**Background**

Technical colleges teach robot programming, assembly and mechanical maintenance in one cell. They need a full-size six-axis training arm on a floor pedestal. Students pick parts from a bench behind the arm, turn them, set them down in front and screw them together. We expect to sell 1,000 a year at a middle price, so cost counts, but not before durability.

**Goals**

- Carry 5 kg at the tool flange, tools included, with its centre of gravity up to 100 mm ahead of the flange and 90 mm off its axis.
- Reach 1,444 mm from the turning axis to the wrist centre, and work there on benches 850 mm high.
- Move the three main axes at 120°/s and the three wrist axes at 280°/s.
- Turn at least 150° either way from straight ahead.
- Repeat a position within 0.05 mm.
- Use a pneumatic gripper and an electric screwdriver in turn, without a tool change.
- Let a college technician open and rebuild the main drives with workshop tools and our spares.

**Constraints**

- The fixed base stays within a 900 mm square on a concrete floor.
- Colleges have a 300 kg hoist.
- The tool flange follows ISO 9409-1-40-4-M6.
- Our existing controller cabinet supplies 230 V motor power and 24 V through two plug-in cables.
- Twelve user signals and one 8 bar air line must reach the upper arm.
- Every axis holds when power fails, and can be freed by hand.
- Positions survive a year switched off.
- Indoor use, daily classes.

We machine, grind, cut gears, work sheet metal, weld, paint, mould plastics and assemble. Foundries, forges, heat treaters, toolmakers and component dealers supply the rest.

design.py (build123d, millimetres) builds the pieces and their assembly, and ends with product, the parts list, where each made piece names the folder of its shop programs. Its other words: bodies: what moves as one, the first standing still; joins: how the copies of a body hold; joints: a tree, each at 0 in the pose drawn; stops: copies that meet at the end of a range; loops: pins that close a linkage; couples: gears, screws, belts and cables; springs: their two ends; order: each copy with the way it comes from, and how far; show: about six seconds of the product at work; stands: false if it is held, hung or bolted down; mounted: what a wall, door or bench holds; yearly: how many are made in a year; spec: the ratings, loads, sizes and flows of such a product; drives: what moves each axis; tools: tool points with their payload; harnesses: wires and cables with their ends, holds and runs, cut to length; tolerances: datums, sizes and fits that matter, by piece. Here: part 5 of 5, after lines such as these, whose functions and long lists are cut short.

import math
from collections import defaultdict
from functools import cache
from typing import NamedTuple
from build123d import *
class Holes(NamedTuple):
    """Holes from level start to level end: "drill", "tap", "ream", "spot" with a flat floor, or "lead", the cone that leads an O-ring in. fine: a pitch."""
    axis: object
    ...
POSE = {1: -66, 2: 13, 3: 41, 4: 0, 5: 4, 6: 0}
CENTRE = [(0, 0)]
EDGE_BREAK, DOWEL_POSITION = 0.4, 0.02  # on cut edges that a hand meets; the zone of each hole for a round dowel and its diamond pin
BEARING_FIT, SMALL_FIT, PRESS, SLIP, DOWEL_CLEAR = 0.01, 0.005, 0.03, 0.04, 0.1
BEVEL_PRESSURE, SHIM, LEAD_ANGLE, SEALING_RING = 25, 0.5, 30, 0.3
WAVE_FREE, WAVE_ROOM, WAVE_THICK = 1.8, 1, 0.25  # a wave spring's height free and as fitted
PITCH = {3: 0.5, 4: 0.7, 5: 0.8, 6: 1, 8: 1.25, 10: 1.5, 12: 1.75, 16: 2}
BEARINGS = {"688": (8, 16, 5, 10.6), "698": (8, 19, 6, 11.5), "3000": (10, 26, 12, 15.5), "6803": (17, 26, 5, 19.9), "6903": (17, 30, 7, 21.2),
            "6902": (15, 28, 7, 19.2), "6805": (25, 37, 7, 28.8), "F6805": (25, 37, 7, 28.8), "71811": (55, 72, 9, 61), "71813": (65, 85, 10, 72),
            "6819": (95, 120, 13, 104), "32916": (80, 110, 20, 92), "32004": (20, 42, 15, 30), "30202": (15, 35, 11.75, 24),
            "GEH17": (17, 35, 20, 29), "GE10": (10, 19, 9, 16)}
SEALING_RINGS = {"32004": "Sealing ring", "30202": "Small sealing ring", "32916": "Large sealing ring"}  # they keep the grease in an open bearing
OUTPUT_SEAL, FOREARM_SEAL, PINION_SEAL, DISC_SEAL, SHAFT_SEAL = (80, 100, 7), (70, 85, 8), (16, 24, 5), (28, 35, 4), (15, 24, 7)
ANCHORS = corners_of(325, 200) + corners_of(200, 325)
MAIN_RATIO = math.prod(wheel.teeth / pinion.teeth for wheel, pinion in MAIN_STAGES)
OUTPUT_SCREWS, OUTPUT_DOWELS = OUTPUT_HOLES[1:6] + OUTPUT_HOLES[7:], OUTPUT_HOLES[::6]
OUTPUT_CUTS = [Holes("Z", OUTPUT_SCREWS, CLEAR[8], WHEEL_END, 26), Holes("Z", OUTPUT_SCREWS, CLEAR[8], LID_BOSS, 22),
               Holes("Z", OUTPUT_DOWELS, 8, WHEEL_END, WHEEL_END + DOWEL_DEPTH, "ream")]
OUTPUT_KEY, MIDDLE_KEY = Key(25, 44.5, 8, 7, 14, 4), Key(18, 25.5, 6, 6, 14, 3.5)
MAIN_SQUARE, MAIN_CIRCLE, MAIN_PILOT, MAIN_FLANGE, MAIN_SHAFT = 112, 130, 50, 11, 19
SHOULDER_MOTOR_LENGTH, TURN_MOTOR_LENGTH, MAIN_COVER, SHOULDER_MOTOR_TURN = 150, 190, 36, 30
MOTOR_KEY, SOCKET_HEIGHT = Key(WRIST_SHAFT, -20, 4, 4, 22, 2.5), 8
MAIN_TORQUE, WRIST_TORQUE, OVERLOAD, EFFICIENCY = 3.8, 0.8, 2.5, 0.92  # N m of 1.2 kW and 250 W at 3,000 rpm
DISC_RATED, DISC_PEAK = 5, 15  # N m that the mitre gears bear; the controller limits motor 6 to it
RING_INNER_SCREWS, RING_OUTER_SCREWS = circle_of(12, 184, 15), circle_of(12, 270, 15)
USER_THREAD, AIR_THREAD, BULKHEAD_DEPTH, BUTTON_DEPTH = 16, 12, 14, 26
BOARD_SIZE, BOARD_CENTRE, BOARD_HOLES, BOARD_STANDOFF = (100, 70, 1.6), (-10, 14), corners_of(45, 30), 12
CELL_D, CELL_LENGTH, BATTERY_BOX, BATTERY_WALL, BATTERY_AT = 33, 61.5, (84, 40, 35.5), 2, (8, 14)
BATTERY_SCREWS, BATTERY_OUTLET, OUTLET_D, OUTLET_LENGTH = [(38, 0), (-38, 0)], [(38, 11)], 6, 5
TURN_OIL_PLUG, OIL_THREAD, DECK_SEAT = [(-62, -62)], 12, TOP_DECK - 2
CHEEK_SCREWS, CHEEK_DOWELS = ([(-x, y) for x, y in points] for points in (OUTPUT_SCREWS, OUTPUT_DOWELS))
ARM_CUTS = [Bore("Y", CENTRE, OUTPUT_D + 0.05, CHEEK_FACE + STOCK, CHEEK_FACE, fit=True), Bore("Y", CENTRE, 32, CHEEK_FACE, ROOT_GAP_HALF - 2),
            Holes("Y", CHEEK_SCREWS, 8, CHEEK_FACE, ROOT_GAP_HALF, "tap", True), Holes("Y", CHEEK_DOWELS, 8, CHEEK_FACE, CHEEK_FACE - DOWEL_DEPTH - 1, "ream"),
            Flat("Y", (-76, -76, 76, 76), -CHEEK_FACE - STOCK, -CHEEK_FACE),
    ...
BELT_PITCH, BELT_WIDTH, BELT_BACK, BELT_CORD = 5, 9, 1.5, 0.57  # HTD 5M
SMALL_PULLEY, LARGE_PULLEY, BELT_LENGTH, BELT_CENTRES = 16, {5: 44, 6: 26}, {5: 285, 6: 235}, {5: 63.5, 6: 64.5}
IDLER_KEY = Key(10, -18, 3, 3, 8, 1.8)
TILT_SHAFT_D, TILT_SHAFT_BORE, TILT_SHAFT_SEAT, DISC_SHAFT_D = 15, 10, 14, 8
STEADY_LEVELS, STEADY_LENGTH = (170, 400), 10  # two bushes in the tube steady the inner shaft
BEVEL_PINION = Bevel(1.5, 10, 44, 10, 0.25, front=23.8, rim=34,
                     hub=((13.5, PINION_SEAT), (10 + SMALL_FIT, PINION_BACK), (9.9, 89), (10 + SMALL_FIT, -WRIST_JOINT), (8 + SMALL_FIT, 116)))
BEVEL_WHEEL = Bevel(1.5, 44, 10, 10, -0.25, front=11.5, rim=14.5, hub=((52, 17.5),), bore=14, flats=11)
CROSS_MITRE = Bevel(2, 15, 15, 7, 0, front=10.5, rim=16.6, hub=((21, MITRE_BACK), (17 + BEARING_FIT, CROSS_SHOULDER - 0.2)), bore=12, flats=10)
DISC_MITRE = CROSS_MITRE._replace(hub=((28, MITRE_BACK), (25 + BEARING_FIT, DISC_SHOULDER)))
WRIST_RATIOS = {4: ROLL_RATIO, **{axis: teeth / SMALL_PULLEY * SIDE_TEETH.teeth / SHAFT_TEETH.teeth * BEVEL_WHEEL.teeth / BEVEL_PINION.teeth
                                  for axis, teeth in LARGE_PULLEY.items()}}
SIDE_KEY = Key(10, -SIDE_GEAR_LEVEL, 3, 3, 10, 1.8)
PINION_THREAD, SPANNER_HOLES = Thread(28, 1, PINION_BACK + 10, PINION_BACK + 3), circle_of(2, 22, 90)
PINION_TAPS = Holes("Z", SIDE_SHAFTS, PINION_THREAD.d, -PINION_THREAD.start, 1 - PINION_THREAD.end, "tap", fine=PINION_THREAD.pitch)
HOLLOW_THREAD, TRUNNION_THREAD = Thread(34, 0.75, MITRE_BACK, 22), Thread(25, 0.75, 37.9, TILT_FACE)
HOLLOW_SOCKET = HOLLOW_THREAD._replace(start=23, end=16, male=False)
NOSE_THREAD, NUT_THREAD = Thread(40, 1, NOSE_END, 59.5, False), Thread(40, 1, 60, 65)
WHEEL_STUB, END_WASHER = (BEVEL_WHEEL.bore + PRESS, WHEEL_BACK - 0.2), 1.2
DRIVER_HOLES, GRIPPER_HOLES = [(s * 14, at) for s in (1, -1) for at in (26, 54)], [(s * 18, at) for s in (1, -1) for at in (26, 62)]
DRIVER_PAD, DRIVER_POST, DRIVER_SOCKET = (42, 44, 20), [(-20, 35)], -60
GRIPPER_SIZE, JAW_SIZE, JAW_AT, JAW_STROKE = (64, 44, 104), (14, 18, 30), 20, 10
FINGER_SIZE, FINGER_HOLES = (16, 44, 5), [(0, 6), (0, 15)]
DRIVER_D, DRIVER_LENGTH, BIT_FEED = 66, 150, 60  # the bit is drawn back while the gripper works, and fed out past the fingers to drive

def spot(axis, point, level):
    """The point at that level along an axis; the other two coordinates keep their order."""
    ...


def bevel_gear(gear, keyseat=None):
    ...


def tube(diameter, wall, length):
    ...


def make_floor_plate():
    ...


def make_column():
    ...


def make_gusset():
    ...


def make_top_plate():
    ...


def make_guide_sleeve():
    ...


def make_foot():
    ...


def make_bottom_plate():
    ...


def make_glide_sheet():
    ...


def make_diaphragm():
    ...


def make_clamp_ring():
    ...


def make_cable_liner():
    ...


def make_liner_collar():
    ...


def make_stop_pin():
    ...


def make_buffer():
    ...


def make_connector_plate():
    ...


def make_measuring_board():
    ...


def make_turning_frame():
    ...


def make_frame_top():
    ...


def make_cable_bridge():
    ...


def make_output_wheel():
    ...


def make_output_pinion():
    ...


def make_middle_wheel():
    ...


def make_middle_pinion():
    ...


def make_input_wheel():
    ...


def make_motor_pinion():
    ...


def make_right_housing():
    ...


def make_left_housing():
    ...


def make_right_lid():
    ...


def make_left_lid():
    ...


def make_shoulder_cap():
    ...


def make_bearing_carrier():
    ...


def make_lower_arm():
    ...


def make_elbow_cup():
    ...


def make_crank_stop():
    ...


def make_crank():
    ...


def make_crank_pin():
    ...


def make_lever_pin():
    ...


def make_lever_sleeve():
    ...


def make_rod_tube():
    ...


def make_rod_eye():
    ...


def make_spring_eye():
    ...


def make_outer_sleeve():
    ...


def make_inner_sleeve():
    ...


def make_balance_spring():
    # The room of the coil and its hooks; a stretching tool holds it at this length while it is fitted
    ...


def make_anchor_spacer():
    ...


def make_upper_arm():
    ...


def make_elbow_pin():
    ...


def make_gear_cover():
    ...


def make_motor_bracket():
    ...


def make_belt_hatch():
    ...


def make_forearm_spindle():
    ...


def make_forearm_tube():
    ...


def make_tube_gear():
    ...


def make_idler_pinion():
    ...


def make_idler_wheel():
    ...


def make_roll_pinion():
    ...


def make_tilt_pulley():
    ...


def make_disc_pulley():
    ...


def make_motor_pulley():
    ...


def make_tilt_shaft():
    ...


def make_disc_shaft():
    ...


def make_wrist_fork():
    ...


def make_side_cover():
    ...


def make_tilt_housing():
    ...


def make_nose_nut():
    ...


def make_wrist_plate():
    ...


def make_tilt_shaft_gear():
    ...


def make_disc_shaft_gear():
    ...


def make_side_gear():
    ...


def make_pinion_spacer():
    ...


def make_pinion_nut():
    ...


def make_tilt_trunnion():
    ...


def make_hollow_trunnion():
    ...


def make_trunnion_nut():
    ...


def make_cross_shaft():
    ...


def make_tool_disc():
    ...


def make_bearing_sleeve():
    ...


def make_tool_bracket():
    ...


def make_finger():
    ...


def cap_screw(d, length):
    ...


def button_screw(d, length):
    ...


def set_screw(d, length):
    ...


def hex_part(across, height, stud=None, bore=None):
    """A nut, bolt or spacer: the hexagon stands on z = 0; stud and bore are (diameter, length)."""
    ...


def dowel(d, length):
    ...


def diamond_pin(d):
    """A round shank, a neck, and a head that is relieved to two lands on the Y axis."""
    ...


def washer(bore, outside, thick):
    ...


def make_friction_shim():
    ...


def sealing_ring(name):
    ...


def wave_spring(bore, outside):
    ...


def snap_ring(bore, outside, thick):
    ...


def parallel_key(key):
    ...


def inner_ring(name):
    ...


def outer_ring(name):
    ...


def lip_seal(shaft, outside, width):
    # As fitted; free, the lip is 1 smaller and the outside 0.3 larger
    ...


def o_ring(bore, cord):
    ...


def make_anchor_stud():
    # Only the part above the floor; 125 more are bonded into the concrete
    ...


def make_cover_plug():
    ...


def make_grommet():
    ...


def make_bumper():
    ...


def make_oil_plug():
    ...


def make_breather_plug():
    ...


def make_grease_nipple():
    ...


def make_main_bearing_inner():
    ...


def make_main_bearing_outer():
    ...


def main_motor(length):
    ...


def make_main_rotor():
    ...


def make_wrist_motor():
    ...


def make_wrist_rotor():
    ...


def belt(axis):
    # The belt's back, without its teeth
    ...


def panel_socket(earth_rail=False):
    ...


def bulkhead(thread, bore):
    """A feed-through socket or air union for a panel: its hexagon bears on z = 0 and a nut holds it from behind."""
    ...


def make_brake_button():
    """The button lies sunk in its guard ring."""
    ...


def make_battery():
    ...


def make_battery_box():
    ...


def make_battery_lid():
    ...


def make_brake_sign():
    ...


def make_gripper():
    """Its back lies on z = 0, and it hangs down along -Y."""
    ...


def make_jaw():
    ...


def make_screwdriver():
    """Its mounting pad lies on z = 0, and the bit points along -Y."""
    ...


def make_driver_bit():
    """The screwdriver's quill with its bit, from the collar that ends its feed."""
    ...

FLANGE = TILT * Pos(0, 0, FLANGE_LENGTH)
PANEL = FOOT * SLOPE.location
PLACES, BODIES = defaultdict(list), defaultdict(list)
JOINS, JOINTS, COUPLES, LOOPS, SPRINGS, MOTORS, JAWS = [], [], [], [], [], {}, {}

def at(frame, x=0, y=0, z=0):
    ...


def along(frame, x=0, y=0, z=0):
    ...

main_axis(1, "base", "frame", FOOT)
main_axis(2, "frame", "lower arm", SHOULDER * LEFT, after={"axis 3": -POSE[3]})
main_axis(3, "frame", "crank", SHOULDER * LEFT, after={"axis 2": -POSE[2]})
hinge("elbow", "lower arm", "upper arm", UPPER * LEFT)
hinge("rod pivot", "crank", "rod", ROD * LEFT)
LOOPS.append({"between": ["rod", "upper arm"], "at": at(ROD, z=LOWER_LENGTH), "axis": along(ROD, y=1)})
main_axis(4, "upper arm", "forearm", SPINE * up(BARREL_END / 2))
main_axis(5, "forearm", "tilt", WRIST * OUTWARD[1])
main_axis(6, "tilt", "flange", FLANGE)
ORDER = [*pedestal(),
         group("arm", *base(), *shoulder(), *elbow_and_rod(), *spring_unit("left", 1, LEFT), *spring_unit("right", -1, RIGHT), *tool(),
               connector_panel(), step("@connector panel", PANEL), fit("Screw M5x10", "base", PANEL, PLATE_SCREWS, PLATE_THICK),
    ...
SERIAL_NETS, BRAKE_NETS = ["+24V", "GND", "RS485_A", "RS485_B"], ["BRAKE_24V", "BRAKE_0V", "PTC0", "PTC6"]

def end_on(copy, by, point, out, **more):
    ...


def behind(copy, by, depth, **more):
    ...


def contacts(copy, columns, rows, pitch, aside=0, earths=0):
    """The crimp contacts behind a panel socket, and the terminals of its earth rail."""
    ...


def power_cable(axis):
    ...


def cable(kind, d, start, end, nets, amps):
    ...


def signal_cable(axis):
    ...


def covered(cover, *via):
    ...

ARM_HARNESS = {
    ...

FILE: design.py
    "cables": [*map(power_cable, POSE), *map(signal_cable, POSE),
               cable("12x0.14 robot cable", 5.8, "user_in", "user_out", [f"USER{k + 1}" for k in range(12)], [0.5] * 12),
               cable("4x0.34 robot cable", 4.7, "tool_in", "driver", ["TOOL_24V", "START", "TOOL_0V", "DONE"], [2, 0.1, 2, 0.1]),
               {"kind": "PU hose 6x4 black", "d": 6, "from": "air_in", "to": "air_out"},
               *({"kind": "PU hose 4x2.5 red", "d": 4, "from": f"{end}_in", "to": end} for end in ("open", "shut"))]}
BOARD_HARNESS = {
    "name": "Panel", "after": "Screw M3x6-4",
    "ends": {"signal": contacts("Signal socket-1", 6, 7, 4.5), **{f"j{k}": {"board": "Measuring board-1", "ref": f"J{k}"} for k in (7, 8)},
             "button": behind("Brake button-1", "spade 2.8", BUTTON_DEPTH, pitch=5, row=along(PANEL, x=1))},
    "holds": {"split": {"at": at(PANEL, 55, 20, -62), "along": along(PANEL, x=-1)}},
    "runs": [covered("twisted", "signal", 70, "split", 70, "j8"), ["split", 85, "j7"], ["split", 75, "button"]],
    "wires": [*([net, f"signal.{k + 1}", f"j8.{k + 1}", f"0.25 mm2 {colour}", 0.2] for k, (net, colour) in enumerate(zip(SERIAL_NETS, ("red", "black", "white", "brown")))),
              ["BRAKE_OUTPUT", "signal.8", "button.1", "0.5 mm2 orange", 2.7], ["BRAKE_24V", "button.2", "j7.1", "0.5 mm2 red", 2.7],
              ["RELEASE_24V", "signal.9", "button.3", "0.5 mm2 violet", 2.7], ["BRAKE_0V", "signal.10", "j7.2", "0.5 mm2 blue", 2.7],
              *([net, f"signal.{11 + k}", f"j7.{3 + k}", "0.5 mm2 grey", 0.01] for k, net in enumerate(BRAKE_NETS[2:]))]}
BATTERY_HARNESS = {
    "name": "Battery lead", "after": "Screw M3x6-4",
    "ends": {"cell": end_on("Battery box-1", "lead", (*BATTERY_OUTLET[0], -OUTLET_LENGTH), (0, 0, -1)), "j9": {"board": "Measuring board-1", "ref": "J9"}},
    "runs": [["cell", 62, "j9"]],
    "wires": [["BATTERY", "cell.1", "j9.1", "AWG26 red", 0.05], ["GND", "cell.2", "j9.2", "AWG26 black", 0.05]]}
HARNESSES = [ARM_HARNESS, BOARD_HARNESS, BATTERY_HARNESS]


# ================================================================ Parts list

WHITE, STEEL, DARK_STEEL = "#dfe2e6 paint", "steel", "blackened steel"
MADE = [("mild steel S235", WHITE, ["Floor plate", "Column", "Gusset", "Top plate", "Rod tube", "Connector plate"]),
        ("cast iron", WHITE, ["Foot", "Turning frame", "Frame top", "Left housing", "Right housing", "Left lid", "Right lid"]),
        ("ductile iron", WHITE, ["Crank"]),
        ("cast steel", WHITE, ["Rod eye", "Tilt housing"]),
        ("aluminium A356", WHITE, ["Lower arm", "Upper arm", "Gear cover", "Motor bracket", "Wrist fork", "Spring eye"]),
        ("aluminium 6061-T6", WHITE, ["Shoulder cap", "Forearm tube", "Outer sleeve", "Inner sleeve"]),
        ("aluminium 6061-T6", "aluminium", ["Tilt pulley", "Disc pulley", "Motor pulley"]),
        ("aluminium 5052-H32", WHITE, ["Side cover", "Belt hatch"]),
        ("aluminium 5052-H32", "aluminium", ["Tool bracket", "Finger"]),
        ("case-hardening steel 16MnCr5", STEEL, ["Output wheel", "Output pinion", "Middle wheel", "Middle pinion", "Input wheel", "Motor pinion", "Tube gear",
                                                 "Idler pinion", "Idler wheel", "Roll pinion", "Tilt shaft gear", "Disc shaft gear", "Side gear"]),
        ("alloy steel 42CrMo4", STEEL, ["Cross shaft", "Tilt trunnion", "Hollow trunnion", "Tool disc", "Crank pin", "Lever pin", "Elbow pin"]),
        ("steel C45", STEEL, ["Clamp ring", "Guide sleeve", "Bearing sleeve", "Wrist plate", "Pinion spacer", "Pinion nut", "Trunnion nut"]),
        ("steel C45", WHITE, ["Forearm spindle", "Bearing carrier", "Stop pin", "Crank stop"]),
        ("steel C45", "zinc steel", ["Lever sleeve", "Anchor spacer", "Elbow cup", "Nose nut"]),
        ("mild steel S235", "zinc steel", ["Cable bridge"]),
        ("steel DC01", "zinc steel", ["Diaphragm"]),
        ("hardened shaft steel", STEEL, ["Tilt shaft", "Disc shaft"]),
        ("galvanised steel DX51D", "galvanised steel", ["Bottom plate"]),
        ("acetal (POM)", "black plastic", ["Cable liner", "Liner collar", "Glide sheet"]),
        ("spring steel", DARK_STEEL, ["Balance spring"]),
        ("TPU", "#c9ccd0 plastic", ["Buffer"]),
        ("FR4", "green", ["Measuring board"])]


def thread(d, start, end, points=CENTRE, male=False, pitch=None, axis="Z"):
    return [{"male": male, "d": d, "pitch": pitch or PITCH[d], "from": list(spot(axis, p, start)), "to": list(spot(axis, p, end))} for p in points]


def unit(name, finish, material, grams, threads=()):
    return {"bought": name, "finish": finish, "material": material, "grams": grams, "threads": list(threads)}


def bearing_ring(name, inner):
    if name not in OTHER_BEARINGS:
        return {"bought": f"BEARING {name}"}
    (bore, outside, _, ring), (text, grams) = BEARINGS[name], OTHER_BEARINGS[name]
    share = (ring - bore if inner else outside - ring) / (outside - bore)
    return unit(text, STEEL, "bearing steel 100Cr6", round(share * grams, 1))


CAP_SCREW_SIZES = ["M4x12", "M4x14", "M4x16", "M5x10", "M5x12", "M5x16", "M5x20", "M5x25", "M5x40", "M6x12", "M6x16", "M8x20", "M8x140",
                   "M10x25", "M10x40", "M10x80", "M12x16", "M12x75"]
OTHER_BEARINGS = {"71811": ("angular contact ball bearing 71811 AC, 55 x 72 x 9", 83), "71813": ("angular contact ball bearing 71813 AC, 65 x 85 x 10", 130),
                  "6819": ("sealed ball bearing 61819, 95 x 120 x 13", 300), "32916": ("tapered roller bearing 32916, 80 x 110 x 20", 540),
                  "32004": ("tapered roller bearing 32004, 20 x 42 x 15", 100), "GEH17": ("maintenance-free spherical plain bearing GEH 17, 17 x 35 x 20", 80),
                  "GE10": ("spherical plain bearing GE 10, 10 x 19 x 9", 12), "30202": ("tapered roller bearing 30202, 15 x 35 x 11.75", 53),
                  "3000": ("sealed double-row angular contact ball bearing 3000, 10 x 26 x 12", 26), "F6805": ("sealed flanged ball bearing F6805, 25 x 37 x 7", 24)}
MAIN_MOTOR = "AC servo motor 230 V 1.2 kW with bored shaft, 24 V 6 N m spring brake, resolver, thermistor, and separate power and signal sockets"
WRIST_MOTOR = "AC servo motor 230 V 250 W with slotted flange, 24 V 1.5 N m spring brake, resolver, thermistor, and separate power and signal sockets"
DISC_MOTOR = WRIST_MOTOR.replace("24 V 1.5 N m spring brake", "24 V spring brake held between 0.6 and 1 N m")
MAIN_BEARING, GRIPPER_UNIT = "sealed crossed-roller bearing 160 x 295 x 35", "pneumatic gripper cylinder, two parallel jaws with a piston d20 each, 20 stroke, 6 bar"
DRIVER_UNIT = f"electric screwdriver spindle 24 V 50 W, with a feed motor for {BIT_FEED} of bit stroke at 40 N"
BATTERY_UNIT = "closed holder for one ER34615, with sprung contacts and leads"
BOUGHT = {
    **{f"Screw {size}": {"bought": f"ISO4762 {size}", "finish": "zinc steel"} for size in CAP_SCREW_SIZES},
    **{f"Screw {size}": {"bought": f"ISO7380 {size}", "finish": "zinc steel"} for size in ("M3x6", "M3x8")},
    **{f"Button screw {size}": {"bought": f"ISO7380 {size}", "finish": "zinc steel"} for size in ("M4x8", "M5x10")},
    **{f"Set screw {size}": {"bought": f"ISO4026 {size}"} for size in ("M4x4", "M4x8")},
    **{f"Dowel {size}": {"bought": f"ISO2338 {size}"} for size in ("4x12", "4x18", "6x12", "8x20", "8x40", "10x24")},
    **{f"{ring} ring {name}": bearing_ring(name, ring == "Inner") for name in BEARINGS for ring in ("Inner", "Outer")},
    **{f"Key {size}": unit(f"parallel key DIN 6885 A {size}", STEEL, "steel C45", grams)
       for size, grams in (("8x7x14", 5), ("6x6x14", 4), ("4x4x22", 2.7), ("3x3x10", 0.7), ("3x3x8", 0.5))},
    "Dowel 8x24": unit("hardened dowel pin ISO 8734 8 m6 x 24", STEEL, "bearing steel 100Cr6", 9.4),
    "Diamond pin 10": unit("hardened and ground diamond locating pin 10 x 24, shank r6, head e7", STEEL, "bearing steel 100Cr6", 11),
    "Diamond pin 8": unit("hardened and ground diamond locating pin 8 x 20, shank r6, head e7", STEEL, "bearing steel 100Cr6", 6),
    "Diamond pin 4": unit("hardened and ground diamond locating pin 4 x 12, shank r6, head e7", STEEL, "bearing steel 100Cr6", 0.9),
    "Friction shim": unit("diamond-coated steel friction shim 50 x 78 x 0.2, friction 0.5", "nickel", "spring steel", 3.5),
    "Spring pin 3x40": unit("slotted spring pin ISO 8752 3 x 40", DARK_STEEL, "spring steel", 1.4),
    "Tie bar": {"bought": "ISO2338 8x90"}, "Tie pin": {"bought": "ISO2338 8x50"},
    "Bolt M16x70": {"bought": "ISO4017 M16x70", "finish": DARK_STEEL}, "Washer M16": {"bought": "ISO7089 M16"},
    "Nut M16": {"bought": "ISO4032 M16", "finish": DARK_STEEL}, "Nut M10": {"bought": "ISO4032 M10"}, "Nut M4": {"bought": "ISO4032 M4"},
    "Anchor stud": {"bought": "ROD M16x55", "finish": DARK_STEEL},
    "Washer 6x18": unit("wide washer ISO 7093 6.4 x 18 x 1.6", "zinc steel", "steel DC01", 3),
    "Washer 5x15": unit("wide washer ISO 7093 5.3 x 15 x 1.2", "zinc steel", "steel DC01", 1.4),
    "Washer 9x28": unit("extra wide washer ISO 7094 9 x 28 x 3", "zinc steel", "steel DC01", 13),
    **{f"Shim {outside}": unit(f"shim ring {bore} x {outside}, picked from 0.2 to 0.8 thick to set a preload or a mesh", STEEL, "steel", grams)
       for bore, outside, grams in ((100, 110, 6.5), (55.1, 60, 1.7), (36, 42, 1.4), (32, 37, 1.1), (30, 35, 1), (26, 30, 0.7),
                                    (25.1, 28, 0.5), (22, 26, 0.6), (20.2, 24, 0.5), (14.2, 19, 0.5))},
    **{f"Wave spring {outside}": {**unit(f"wave spring washer {bore} x {outside}, {WAVE_FREE} free, 40 N when pressed to {WAVE_ROOM}", DARK_STEEL, "spring steel", grams), "flexible": True}
       for bore, outside, grams in ((12, 16, 0.2), (15.2, 19, 0.2))},
    **{f"Snap ring {shaft}": {**unit(f"snap ring (circlip without lugs) for a shaft of {shaft}", DARK_STEEL, "spring steel", grams), "flexible": True}
       for shaft, grams in ((8, 0.2), (12, 0.5))},

    **{SEALING_RINGS[name]: unit(f"steel sealing ring (Nilos) for tapered roller bearing {name}", "zinc steel", "steel DC01", grams)
       for name, grams in (("32004", 2.5), ("30202", 1.8), ("32916", 10))},
    "Steady bush": unit("polymer plain bearing bush 8 x 10 x 10", "black plastic", "acetal (POM)", 0.4),
    "Bumper": unit("rubber buffer 30 x 15 with M8 stud", "black rubber", "rubber NR", 22, thread(8, 0, -8, male=True)),
    **{piece: unit(f"{text}, module {gear.module:g}, {gear.teeth} teeth, generated, case-hardened and lapped with its mate", STEEL, "case-hardening steel 16MnCr5", grams)
       for piece, text, gear, grams in (("Bevel pinion", "bevel pinion shaft", BEVEL_PINION, 62), ("Bevel wheel", "bevel wheel", BEVEL_WHEEL, 190),
                                        ("Cross mitre", "mitre gear with 17 hub", CROSS_MITRE, 30), ("Disc mitre", "mitre gear with 25 hub", DISC_MITRE, 48))},
    "Main bearing inner": unit(MAIN_BEARING, DARK_STEEL, "bearing steel 100Cr6", 4700),
    "Main bearing outer": unit(MAIN_BEARING, DARK_STEEL, "bearing steel 100Cr6", 6700, thread(10, 0, 24, RING_OUTER_SCREWS)),
    "Turn motor": unit(MAIN_MOTOR, WHITE, "aluminium", 5200), "Shoulder motor": unit(MAIN_MOTOR, WHITE, "aluminium", 4700),
    "Main rotor": unit(MAIN_MOTOR, STEEL, "steel", 1600),
    "Wrist motor": unit(WRIST_MOTOR, WHITE, "aluminium", 1800), "Wrist rotor": unit(WRIST_MOTOR, STEEL, "steel", 600),
    "Disc motor": unit(DISC_MOTOR, WHITE, "aluminium", 1800), "Disc rotor": unit(DISC_MOTOR, STEEL, "steel", 600),
    "Motor O-ring": {"bought": "ORING 47x2"},
    **{piece: unit("radial shaft seal {} x {} x {} NBR".format(*size), "black rubber", "rubber NBR", grams)
       for piece, size, grams in (("Output seal", OUTPUT_SEAL, 35), ("Forearm seal", FOREARM_SEAL, 25), ("Pinion seal", PINION_SEAL, 2),
                                  ("Disc seal", DISC_SEAL, 3), ("Shaft seal", SHAFT_SEAL, 3))},
    "Oil plug": unit("oil plug M12 x 1.75 with sealing ring", "zinc steel", "steel", 11, thread(OIL_THREAD, 0, -8, male=True)),
    "Breather plug": unit("oil filler and breather plug M12 x 1.75 with sealing ring", "brass", "brass C360", 24, thread(OIL_THREAD, 0, -8, male=True)),
    "Taper plug": unit("taper screw plug DIN 906 M10 x 1", DARK_STEEL, "steel", 4, thread(10, 0, -8, male=True, pitch=1)),
    "Grease nipple": unit("grease nipple DIN 71412 A M6", "zinc steel", "steel", 3, thread(6, 0, -5.5, male=True)),
    **{piece: unit(f"toothed belt HTD {BELT_LENGTH[axis]}-5M-{BELT_WIDTH}", "black rubber", "rubber CR", grams) for piece, axis, grams in (("Belt", 5, 9), ("Short belt", 6, 8))},
    "Tie post": unit("spacer stud M6 x 50", "zinc steel", "steel", 32, thread(6, 0, -9, male=True)),
    "Grommet": unit("split strain-relief grommet, 30 bore, for a 40 hole in 5 plate", "black rubber", "rubber EPDM", 12),
    "Board spacer": unit("tapped spacer M3 x 12", "brass", "brass C360", 2, thread(3, 0, BOARD_STANDOFF)),
    "Cover plug": unit("blanking plug for a 24 hole", "black plastic", "LDPE", 2),
    "Power socket": unit("heavy-duty panel connector, size 10 B, 18 crimp contacts 500 V 16 A, leading earth with 8-way rail, coding pins", "grey paint", "aluminium", 210),
    "Signal socket": unit("heavy-duty panel connector, size 10 B, 42 crimp contacts 250 V 10 A, coding pins", "grey paint", "aluminium", 190),
    **{piece: unit(f"panel feed-through M12, {poles}", "nickel", "brass C360", 20, thread(USER_THREAD, 0, -BULKHEAD_DEPTH, male=True, pitch=1.5))
       for piece, poles in (("User socket", "12 poles 30 V 1.5 A"), ("Tool socket", "4 poles 250 V 4 A"))},
    "Brake button": unit("momentary push button M16 with guard ring, changeover contact 24 V DC 5 A", "black plastic", "PA6", 14,
                         thread(USER_THREAD, 0, -BULKHEAD_DEPTH, male=True, pitch=1)),
    "Button nut": unit("lock nut M16 x 1", "nickel", "brass C360", 4, thread(USER_THREAD, 0, 4, pitch=1)),
    "Socket nut": unit("lock nut M16 x 1.5", "nickel", "brass C360", 4, thread(USER_THREAD, 0, 4, pitch=1.5)),
    **{piece: unit(f"push-in bulkhead union M12 x 1 for {hose} tube, 10 bar", "nickel", "brass C360", 14, thread(AIR_THREAD, 0, -BULKHEAD_DEPTH, male=True, pitch=1))
       for piece, hose in (("Air union", 6), ("Hose union", 4))},
    "Union nut": unit("lock nut M12 x 1", "nickel", "brass C360", 3, thread(AIR_THREAD, 0, 4, pitch=1)),
    "Battery": unit("lithium thionyl chloride cell ER34615, size D, 3.6 V 17 Ah", "#c9ccd0 plastic", "steel", 100),
    "Battery box": unit(BATTERY_UNIT, "#c9ccd0 plastic", "ABS", 45, thread(3, 0, 8, BATTERY_SCREWS) + thread(3, BATTERY_BOX[2], BATTERY_BOX[2] - 8, BATTERY_SCREWS)),
    "Battery lid": unit("screw-on lid of the cell holder", "#c9ccd0 plastic", "ABS", 7),
    "Brake sign": unit("self-adhesive printed plate 76 x 16 x 1: a second person holds the forearm before the button is pressed", "#f2c200 plastic", "ABS", 1.3),
    "Gripper": unit(GRIPPER_UNIT, "aluminium", "aluminium", 620, thread(5, 0, 12, [(x, -y) for x, y in GRIPPER_HOLES])),
    "Jaw": unit(GRIPPER_UNIT, STEEL, "steel", 55, thread(4, JAW_SIZE[0] / 2, -3, [(-1 - y, 0) for _, y in FINGER_HOLES], axis="X")),
    "Driver bit": unit(DRIVER_UNIT, STEEL, "steel", 120),
    "Screwdriver": unit(DRIVER_UNIT, "#1c4fb4 paint", "aluminium", 850,
                        thread(5, 0, 12, DRIVER_HOLES) + thread(6, DRIVER_D / 2, DRIVER_D / 2 - 12, DRIVER_POST, axis="X")),
}


def turned_threads(*threads):
    return [item for d, pitch, start, end, male in threads for item in thread(d, start, end, male=male, pitch=pitch)]


def tapped(cut):
    return thread(cut.d, cut.start, cut.end, cut.points, pitch=cut.pitch, axis=cut.axis)


PLANNED_THREADS = {"Wrist fork": tapped(PINION_TAPS), "Pinion nut": turned_threads(PINION_THREAD), "Nose nut": turned_threads(NUT_THREAD),
                   "Tilt housing": thread(HOLLOW_SOCKET.d, -HOLLOW_SOCKET.start, -HOLLOW_SOCKET.end, pitch=HOLLOW_SOCKET.pitch, axis="X") + turned_threads(NOSE_THREAD),
                   "Hollow trunnion": turned_threads(HOLLOW_THREAD, TRUNNION_THREAD), "Trunnion nut": turned_threads(TRUNNION_THREAD._replace(male=False))}


def made(name, material, finish):
    return {"folder": name.lower().replace(" ", "_"), "material": material, "finish": finish, **({"threads": PLANNED_THREADS[name]} if name in PLANNED_THREADS else {})}


def dowel_holes(cuts, pair):
    """The holes for a pair of pins, with the size and position that the drawing asks."""
    middles = [(cut.d, spot(cut.axis, point, (cut.start + cut.end) / 2))
               for cut in cuts if isinstance(cut, Holes) and cut.kind == "ream" and cut.points == pair for point in pair]
    return {"features": [{"at": list(middle), "d": d, "size": "H7", "position": DOWEL_POSITION} for d, middle in middles]}


# The lower arm takes both the spigot and the round dowel of its wheel, so these holes are gauged; those of the wheel are ground after the quench
TOLERANCES = {"Output wheel": dowel_holes(OUTPUT_CUTS, OUTPUT_DOWELS), "Lower arm": dowel_holes(ARM_CUTS, CHEEK_DOWELS)}


def copies(name, piece):
    return [place * piece for place in PLACES[name]]


if __name__ == "__main__":
    assembly = Compound(children=[
        *copies("Floor plate", make_floor_plate()),  # Floor plate
        *copies("Column", make_column()),  # Column
        *copies("Gusset", make_gusset()),  # Gusset
        *copies("Top plate", make_top_plate()),  # Top plate
        *copies("Rod tube", make_rod_tube()),  # Rod tube
        *copies("Connector plate", make_connector_plate()),  # Connector plate
        *copies("Foot", make_foot()),  # Foot
        *copies("Turning frame", make_turning_frame()),  # Turning frame
        *copies("Frame top", make_frame_top()),  # Frame top
        *copies("Left housing", make_left_housing()),  # Left housing
        *copies("Right housing", make_right_housing()),  # Right housing
        *copies("Left lid", make_left_lid()),  # Left lid
        *copies("Right lid", make_right_lid()),  # Right lid
        *copies("Crank", make_crank()),  # Crank
        *copies("Rod eye", make_rod_eye()),  # Rod eye
        *copies("Tilt housing", make_tilt_housing()),  # Tilt housing
        *copies("Lower arm", make_lower_arm()),  # Lower arm
        *copies("Upper arm", make_upper_arm()),  # Upper arm
        *copies("Gear cover", make_gear_cover()),  # Gear cover
        *copies("Motor bracket", make_motor_bracket()),  # Motor bracket
        *copies("Wrist fork", make_wrist_fork()),  # Wrist fork
        *copies("Spring eye", make_spring_eye()),  # Spring eye
        *copies("Shoulder cap", make_shoulder_cap()),  # Shoulder cap
        *copies("Forearm tube", make_forearm_tube()),  # Forearm tube
        *copies("Outer sleeve", make_outer_sleeve()),  # Outer sleeve
        *copies("Inner sleeve", make_inner_sleeve()),  # Inner sleeve
        *copies("Tilt pulley", make_tilt_pulley()),  # Tilt pulley
        *copies("Disc pulley", make_disc_pulley()),  # Disc pulley
        *copies("Motor pulley", make_motor_pulley()),  # Motor pulley
        *copies("Side cover", make_side_cover()),  # Side cover
        *copies("Belt hatch", make_belt_hatch()),  # Belt hatch
        *copies("Tool bracket", make_tool_bracket()),  # Tool bracket
        *copies("Finger", make_finger()),  # Finger
        *copies("Output wheel", make_output_wheel()),  # Output wheel
        *copies("Output pinion", make_output_pinion()),  # Output pinion
        *copies("Middle wheel", make_middle_wheel()),  # Middle wheel
        *copies("Middle pinion", make_middle_pinion()),  # Middle pinion
        *copies("Input wheel", make_input_wheel()),  # Input wheel
        *copies("Motor pinion", make_motor_pinion()),  # Motor pinion
        *copies("Tube gear", make_tube_gear()),  # Tube gear
        *copies("Idler pinion", make_idler_pinion()),  # Idler pinion
        *copies("Idler wheel", make_idler_wheel()),  # Idler wheel
        *copies("Roll pinion", make_roll_pinion()),  # Roll pinion
        *copies("Tilt shaft gear", make_tilt_shaft_gear()),  # Tilt shaft gear
        *copies("Disc shaft gear", make_disc_shaft_gear()),  # Disc shaft gear
        *copies("Side gear", make_side_gear()),  # Side gear
        *copies("Cross shaft", make_cross_shaft()),  # Cross shaft
        *copies("Tilt trunnion", make_tilt_trunnion()),  # Tilt trunnion
        *copies("Hollow trunnion", make_hollow_trunnion()),  # Hollow trunnion
        *copies("Tool disc", make_tool_disc()),  # Tool disc
        *copies("Crank pin", make_crank_pin()),  # Crank pin
        *copies("Lever pin", make_lever_pin()),  # Lever pin
        *copies("Elbow pin", make_elbow_pin()),  # Elbow pin
        *copies("Clamp ring", make_clamp_ring()),  # Clamp ring
        *copies("Guide sleeve", make_guide_sleeve()),  # Guide sleeve
        *copies("Bearing sleeve", make_bearing_sleeve()),  # Bearing sleeve
        *copies("Wrist plate", make_wrist_plate()),  # Wrist plate
        *copies("Tilt shaft", make_tilt_shaft()),  # Tilt shaft
        *copies("Pinion spacer", make_pinion_spacer()),  # Pinion spacer
        *copies("Pinion nut", make_pinion_nut()),  # Pinion nut
        *copies("Trunnion nut", make_trunnion_nut()),  # Trunnion nut
        *copies("Nose nut", make_nose_nut()),  # Nose nut
        *copies("Forearm spindle", make_forearm_spindle()),  # Forearm spindle
        *copies("Bearing carrier", make_bearing_carrier()),  # Bearing carrier
        *copies("Stop pin", make_stop_pin()),  # Stop pin
        *copies("Crank stop", make_crank_stop()),  # Crank stop
        *copies("Lever sleeve", make_lever_sleeve()),  # Lever sleeve
        *copies("Anchor spacer", make_anchor_spacer()),  # Anchor spacer
        *copies("Elbow cup", make_elbow_cup()),  # Elbow cup
        *copies("Cable bridge", make_cable_bridge()),  # Cable bridge
        *copies("Diaphragm", make_diaphragm()),  # Diaphragm
        *copies("Disc shaft", make_disc_shaft()),  # Disc shaft
        *copies("Bottom plate", make_bottom_plate()),  # Bottom plate
        *copies("Glide sheet", make_glide_sheet()),  # Glide sheet
        *copies("Cable liner", make_cable_liner()),  # Cable liner
        *copies("Liner collar", make_liner_collar()),  # Liner collar
        *copies("Balance spring", make_balance_spring()),  # Balance spring
        *copies("Buffer", make_buffer()),  # Buffer
        *copies("Measuring board", make_measuring_board()),  # Measuring board
        *copies("Screw M4x12", cap_screw(4, 12)),  # Screw M4x12
        *copies("Screw M4x14", cap_screw(4, 14)),  # Screw M4x14
        *copies("Screw M4x16", cap_screw(4, 16)),  # Screw M4x16
        *copies("Screw M5x10", cap_screw(5, 10)),  # Screw M5x10
        *copies("Screw M5x12", cap_screw(5, 12)),  # Screw M5x12
        *copies("Screw M5x16", cap_screw(5, 16)),  # Screw M5x16
        *copies("Screw M5x20", cap_screw(5, 20)),  # Screw M5x20
        *copies("Screw M5x25", cap_screw(5, 25)),  # Screw M5x25
        *copies("Screw M5x40", cap_screw(5, 40)),  # Screw M5x40
        *copies("Screw M6x12", cap_screw(6, 12)),  # Screw M6x12
        *copies("Screw M6x16", cap_screw(6, 16)),  # Screw M6x16
        *copies("Screw M8x20", cap_screw(8, 20)),  # Screw M8x20
        *copies("Screw M8x140", cap_screw(8, 140)),  # Screw M8x140
        *copies("Screw M10x25", cap_screw(10, 25)),  # Screw M10x25
        *copies("Screw M10x40", cap_screw(10, 40)),  # Screw M10x40
        *copies("Screw M10x80", cap_screw(10, 80)),  # Screw M10x80
        *copies("Screw M12x16", cap_screw(12, 16)),  # Screw M12x16
        *copies("Screw M12x75", cap_screw(12, 75)),  # Screw M12x75
        *copies("Screw M3x6", button_screw(3, 6)),  # Screw M3x6
        *copies("Screw M3x8", button_screw(3, 8)),  # Screw M3x8
        *copies("Button screw M4x8", button_screw(4, 8)),  # Button screw M4x8
        *copies("Button screw M5x10", button_screw(5, 10)),  # Button screw M5x10
        *copies("Set screw M4x4", set_screw(4, 4)),  # Set screw M4x4
        *copies("Set screw M4x8", set_screw(4, 8)),  # Set screw M4x8
        *copies("Spring pin 3x40", tube(3, 0.6, 40)),  # Spring pin 3x40
        *copies("Dowel 4x12", dowel(4, 12)),  # Dowel 4x12
        *copies("Dowel 4x18", dowel(4, 18)),  # Dowel 4x18
        *copies("Dowel 6x12", dowel(6, 12)),  # Dowel 6x12
        *copies("Dowel 8x24", dowel(8 + BEARING_FIT, 24)),  # Dowel 8x24
        *copies("Dowel 8x20", dowel(8, 20)),  # Dowel 8x20
        *copies("Diamond pin 10", diamond_pin(10)),  # Diamond pin 10
        *copies("Diamond pin 8", diamond_pin(8)),  # Diamond pin 8
        *copies("Diamond pin 4", diamond_pin(4)),  # Diamond pin 4
        *copies("Dowel 8x40", dowel(8, 40)),  # Dowel 8x40
        *copies("Dowel 10x24", dowel(10, 24)),  # Dowel 10x24
        *copies("Inner ring 688", inner_ring("688")),  # Inner ring 688
        *copies("Outer ring 688", outer_ring("688")),  # Outer ring 688
        *copies("Inner ring 698", inner_ring("698")),  # Inner ring 698
        *copies("Outer ring 698", outer_ring("698")),  # Outer ring 698
        *copies("Inner ring 3000", inner_ring("3000")),  # Inner ring 3000
        *copies("Outer ring 3000", outer_ring("3000")),  # Outer ring 3000
        *copies("Inner ring 30202", inner_ring("30202")),  # Inner ring 30202
        *copies("Outer ring 30202", outer_ring("30202")),  # Outer ring 30202
        *copies("Inner ring 6803", inner_ring("6803")),  # Inner ring 6803
        *copies("Outer ring 6803", outer_ring("6803")),  # Outer ring 6803
        *copies("Inner ring 6902", inner_ring("6902")),  # Inner ring 6902
        *copies("Outer ring 6902", outer_ring("6902")),  # Outer ring 6902
        *copies("Inner ring 6805", inner_ring("6805")),  # Inner ring 6805
        *copies("Outer ring 6805", outer_ring("6805")),  # Outer ring 6805
        *copies("Inner ring F6805", inner_ring("F6805")),  # Inner ring F6805
        *copies("Outer ring F6805", outer_ring("F6805")),  # Outer ring F6805
        *copies("Inner ring 71811", inner_ring("71811")),  # Inner ring 71811
        *copies("Outer ring 71811", outer_ring("71811")),  # Outer ring 71811
        *copies("Inner ring 71813", inner_ring("71813")),  # Inner ring 71813
        *copies("Outer ring 71813", outer_ring("71813")),  # Outer ring 71813
        *copies("Inner ring 6819", inner_ring("6819")),  # Inner ring 6819
        *copies("Outer ring 6819", outer_ring("6819")),  # Outer ring 6819
        *copies("Inner ring 32916", inner_ring("32916")),  # Inner ring 32916
        *copies("Outer ring 32916", outer_ring("32916")),  # Outer ring 32916
        *copies("Inner ring 32004", inner_ring("32004")),  # Inner ring 32004
        *copies("Outer ring 32004", outer_ring("32004")),  # Outer ring 32004
        *copies("Inner ring GEH17", inner_ring("GEH17")),  # Inner ring GEH17
        *copies("Outer ring GEH17", outer_ring("GEH17")),  # Outer ring GEH17
        *copies("Inner ring GE10", inner_ring("GE10")),  # Inner ring GE10
        *copies("Outer ring GE10", outer_ring("GE10")),  # Outer ring GE10
        *copies("Inner ring 6903", inner_ring("6903")),  # Inner ring 6903
        *copies("Outer ring 6903", outer_ring("6903")),  # Outer ring 6903
        *copies("Key 8x7x14", parallel_key(OUTPUT_KEY)),  # Key 8x7x14
        *copies("Key 6x6x14", parallel_key(MIDDLE_KEY)),  # Key 6x6x14
        *copies("Key 4x4x22", parallel_key(MOTOR_KEY)),  # Key 4x4x22
        *copies("Key 3x3x8", parallel_key(IDLER_KEY)),  # Key 3x3x8
        *copies("Key 3x3x10", parallel_key(SIDE_KEY)),  # Key 3x3x10
        *copies("Tie bar", dowel(8, 90)),  # Tie bar
        *copies("Tie pin", dowel(8, 50)),  # Tie pin
        *copies("Bolt M16x70", hex_part(24, 10, stud=(16, 70))),  # Bolt M16x70
        *copies("Washer M16", washer(17, 30, 3)),  # Washer M16
        *copies("Nut M16", hex_part(24, 14.8, bore=(16, 14.8))),  # Nut M16
        *copies("Nut M10", hex_part(16, 8.4, bore=(10, 8.4))),  # Nut M10
        *copies("Nut M4", hex_part(7, 3.2, bore=(4, 3.2))),  # Nut M4
        *copies("Anchor stud", make_anchor_stud()),  # Anchor stud
        *copies("Washer 6x18", washer(6.4, 18, 1.6)),  # Washer 6x18
        *copies("Washer 5x15", washer(5.3, 15, END_WASHER)),  # Washer 5x15
        *copies("Washer 9x28", washer(9, 28, 3)),  # Washer 9x28
        *copies("Shim 110", washer(100, 110 - SLIP, SHIM)),  # Shim 110
        *copies("Shim 60", washer(55.1, 60, SHIM)),  # Shim 60
        *copies("Shim 42", washer(36, 42 - SLIP, SHIM)),  # Shim 42
        *copies("Shim 37", washer(32, 37 - SLIP, SHIM)),  # Shim 37
        *copies("Shim 35", washer(30, 35 - SLIP, SHIM)),  # Shim 35
        *copies("Shim 30", washer(26, 30 - SLIP, SHIM)),  # Shim 30
        *copies("Shim 28", washer(25.1, 28, SHIM)),  # Shim 28
        *copies("Shim 26", washer(22, 26 - SLIP, SHIM)),  # Shim 26
        *copies("Shim 24", washer(20.2, 24, SHIM)),  # Shim 24
        *copies("Shim 19", washer(14.2, 19, SHIM)),  # Shim 19
        *copies("Friction shim", make_friction_shim()),  # Friction shim
        *copies("Wave spring 16", wave_spring(12, 15.8)),  # Wave spring 16
        *copies("Wave spring 19", wave_spring(15.2, 18.8)),  # Wave spring 19
        *copies("Snap ring 12", snap_ring(11.5, 14.5, 1)),  # Snap ring 12
        *copies("Snap ring 8", snap_ring(7.6, 9.8, 0.8)),  # Snap ring 8
        *copies("Sealing ring", sealing_ring("32004")),  # Sealing ring
        *copies("Small sealing ring", sealing_ring("30202")),  # Small sealing ring
        *copies("Large sealing ring", sealing_ring("32916")),  # Large sealing ring
        *copies("Steady bush", washer(DISC_SHAFT_D + 0.08, TILT_SHAFT_BORE + PRESS, STEADY_LENGTH)),  # Steady bush
        *copies("Bumper", make_bumper()),  # Bumper
        *copies("Bevel pinion", bevel_gear(BEVEL_PINION, SIDE_KEY)),  # Bevel pinion
        *copies("Bevel wheel", bevel_gear(BEVEL_WHEEL)),  # Bevel wheel
        *copies("Cross mitre", bevel_gear(CROSS_MITRE)),  # Cross mitre
        *copies("Disc mitre", bevel_gear(DISC_MITRE)),  # Disc mitre
        *copies("Main bearing inner", make_main_bearing_inner()),  # Main bearing inner
        *copies("Main bearing outer", make_main_bearing_outer()),  # Main bearing outer
        *copies("Turn motor", main_motor(TURN_MOTOR_LENGTH)),  # Turn motor
        *copies("Shoulder motor", main_motor(SHOULDER_MOTOR_LENGTH)),  # Shoulder motor
        *copies("Main rotor", make_main_rotor()),  # Main rotor
        *copies("Wrist motor", make_wrist_motor()),  # Wrist motor
        *copies("Wrist rotor", make_wrist_rotor()),  # Wrist rotor
        *copies("Disc motor", make_wrist_motor()),  # Disc motor
        *copies("Disc rotor", make_wrist_rotor()),  # Disc rotor
        *copies("Motor O-ring", o_ring(MAIN_PILOT - 3, 2)),  # Motor O-ring
        *copies("Output seal", lip_seal(*OUTPUT_SEAL)),  # Output seal
        *copies("Forearm seal", lip_seal(*FOREARM_SEAL)),  # Forearm seal
        *copies("Pinion seal", lip_seal(*PINION_SEAL)),  # Pinion seal
        *copies("Disc seal", lip_seal(*DISC_SEAL)),  # Disc seal
        *copies("Shaft seal", lip_seal(*SHAFT_SEAL)),  # Shaft seal
        *copies("Oil plug", make_oil_plug()),  # Oil plug
        *copies("Breather plug", make_breather_plug()),  # Breather plug
        *copies("Taper plug", set_screw(10, 8)),  # Taper plug
        *copies("Grease nipple", make_grease_nipple()),  # Grease nipple
        *copies("Belt", belt(5)),  # Belt
        *copies("Short belt", belt(6)),  # Short belt
        *copies("Tie post", hex_part(10, 50, stud=(6, 9))),  # Tie post
        *copies("Grommet", make_grommet()),  # Grommet
        *copies("Board spacer", hex_part(5.5, BOARD_STANDOFF, bore=(3, BOARD_STANDOFF))),  # Board spacer
        *copies("Cover plug", make_cover_plug()),  # Cover plug
        *copies("Power socket", panel_socket(earth_rail=True)),  # Power socket
        *copies("Signal socket", panel_socket()),  # Signal socket
        *copies("Brake button", make_brake_button()),  # Brake button
        *copies("Button nut", hex_part(19, 4, bore=(USER_THREAD, 4))),  # Button nut
        *copies("User socket", bulkhead(USER_THREAD, 9)),  # User socket
        *copies("Tool socket", bulkhead(USER_THREAD, 9)),  # Tool socket
        *copies("Socket nut", hex_part(19, 4, bore=(USER_THREAD, 4))),  # Socket nut
        *copies("Air union", bulkhead(AIR_THREAD, 6)),  # Air union
        *copies("Hose union", bulkhead(AIR_THREAD, 4)),  # Hose union
        *copies("Union nut", hex_part(15, 4, bore=(AIR_THREAD, 4))),  # Union nut
        *copies("Battery", make_battery()),  # Battery
        *copies("Battery box", make_battery_box()),  # Battery box
        *copies("Battery lid", make_battery_lid()),  # Battery lid
        *copies("Brake sign", make_brake_sign()),  # Brake sign
        *copies("Gripper", make_gripper()),  # Gripper
        *copies("Jaw", make_jaw()),  # Jaw
        *copies("Screwdriver", make_screwdriver()),  # Screwdriver
        *copies("Driver bit", make_driver_bit()),  # Driver bit
    ])


def drive(axis, **more):
    torque, ratio, speed = (MAIN_TORQUE, MAIN_RATIO, 120) if axis <= 3 else (WRIST_TORQUE, WRIST_RATIOS[axis], 280)
    rated = math.floor(torque * ratio * EFFICIENCY)
    return {"joint": f"axis {axis}", "by": MOTORS[axis][:2], "rated": rated, "peak": OVERLOAD * rated, "speed": speed, "brake": True, **more}


def pose(seconds, *angles):
    return {"move": {f"axis {axis}": angle - POSE[axis] for axis, angle in zip(POSE, angles)}, "seconds": seconds}


product = {
    "name": "Six-axis industrial training arm on a pedestal",
    "yearly": 1000,
    "pieces": {**{name: made(name, material, finish) for material, finish, names in MADE for name in names}, **BOUGHT},
    "bodies": dict(BODIES),
    "joins": JOINS,
    "joints": JOINTS,
    "loops": LOOPS,
    "couples": COUPLES,
    "springs": SPRINGS,
    "stops": [*({"joint": joint, "at": end, "between": [jaw, "Gripper-1"]} for joint, jaw in JAWS.items() for end in (0, JAW_STROKE)),
              *({"joint": "bit feed", "at": end, "between": ["Driver bit-1", "Screwdriver-1"]} for end in (0, BIT_FEED))],
    "drives": [*(drive(axis) for axis in (1, 2, 3, 4)), drive(5, **{"with": "axis 4"}),
               drive(6, rated=DISC_RATED, peak=DISC_PEAK, **{"with": "axis 5"}),
               *({"joint": joint, "by": ["Gripper-1", jaw], "rated": 150, "peak": 180, "speed": 100} for joint, jaw in JAWS.items()),
               {"joint": "bit feed", "by": ["Screwdriver-1", "Driver bit-1"], "rated": 40, "peak": 60, "speed": 200}],
    "tools": [{"on": "Tool disc-1", "at": at(FLANGE), "payload_kg": 5}],
    "harnesses": HARNESSES,
    "tolerances": TOLERANCES,
    "order": ORDER,
    "show": [pose(0.6, -66, 19, 46, 0, -1, 0), {"move": dict.fromkeys(JAWS, 8), "seconds": 0.3}, pose(0.6, -60, 0, 15, 0, 30, 0),
             pose(1.2, 20, -15, -10, 60, 55, -60), pose(0.9, 0, 22, 38, 0, 7, 0), {"move": dict.fromkeys(JAWS, 0), "seconds": 0.3},
             pose(0.6, -5, 5, 20, -35, 30, 45), pose(0.6, 0, 13, 39, 0, 6, 0),
             *({"move": {"bit feed": feed}, "seconds": 0.4} for feed in (BIT_FEED, 0)), pose(1.0, *POSE.values())],
    "stands": False,
    "mounted": ["Floor plate-1", *(f"Anchor stud-{k + 1}" for k in range(len(ANCHORS)))],
    "spec": {"grams": 372000, "mates": [["Tool disc-1", "PCD 40"]]},
}
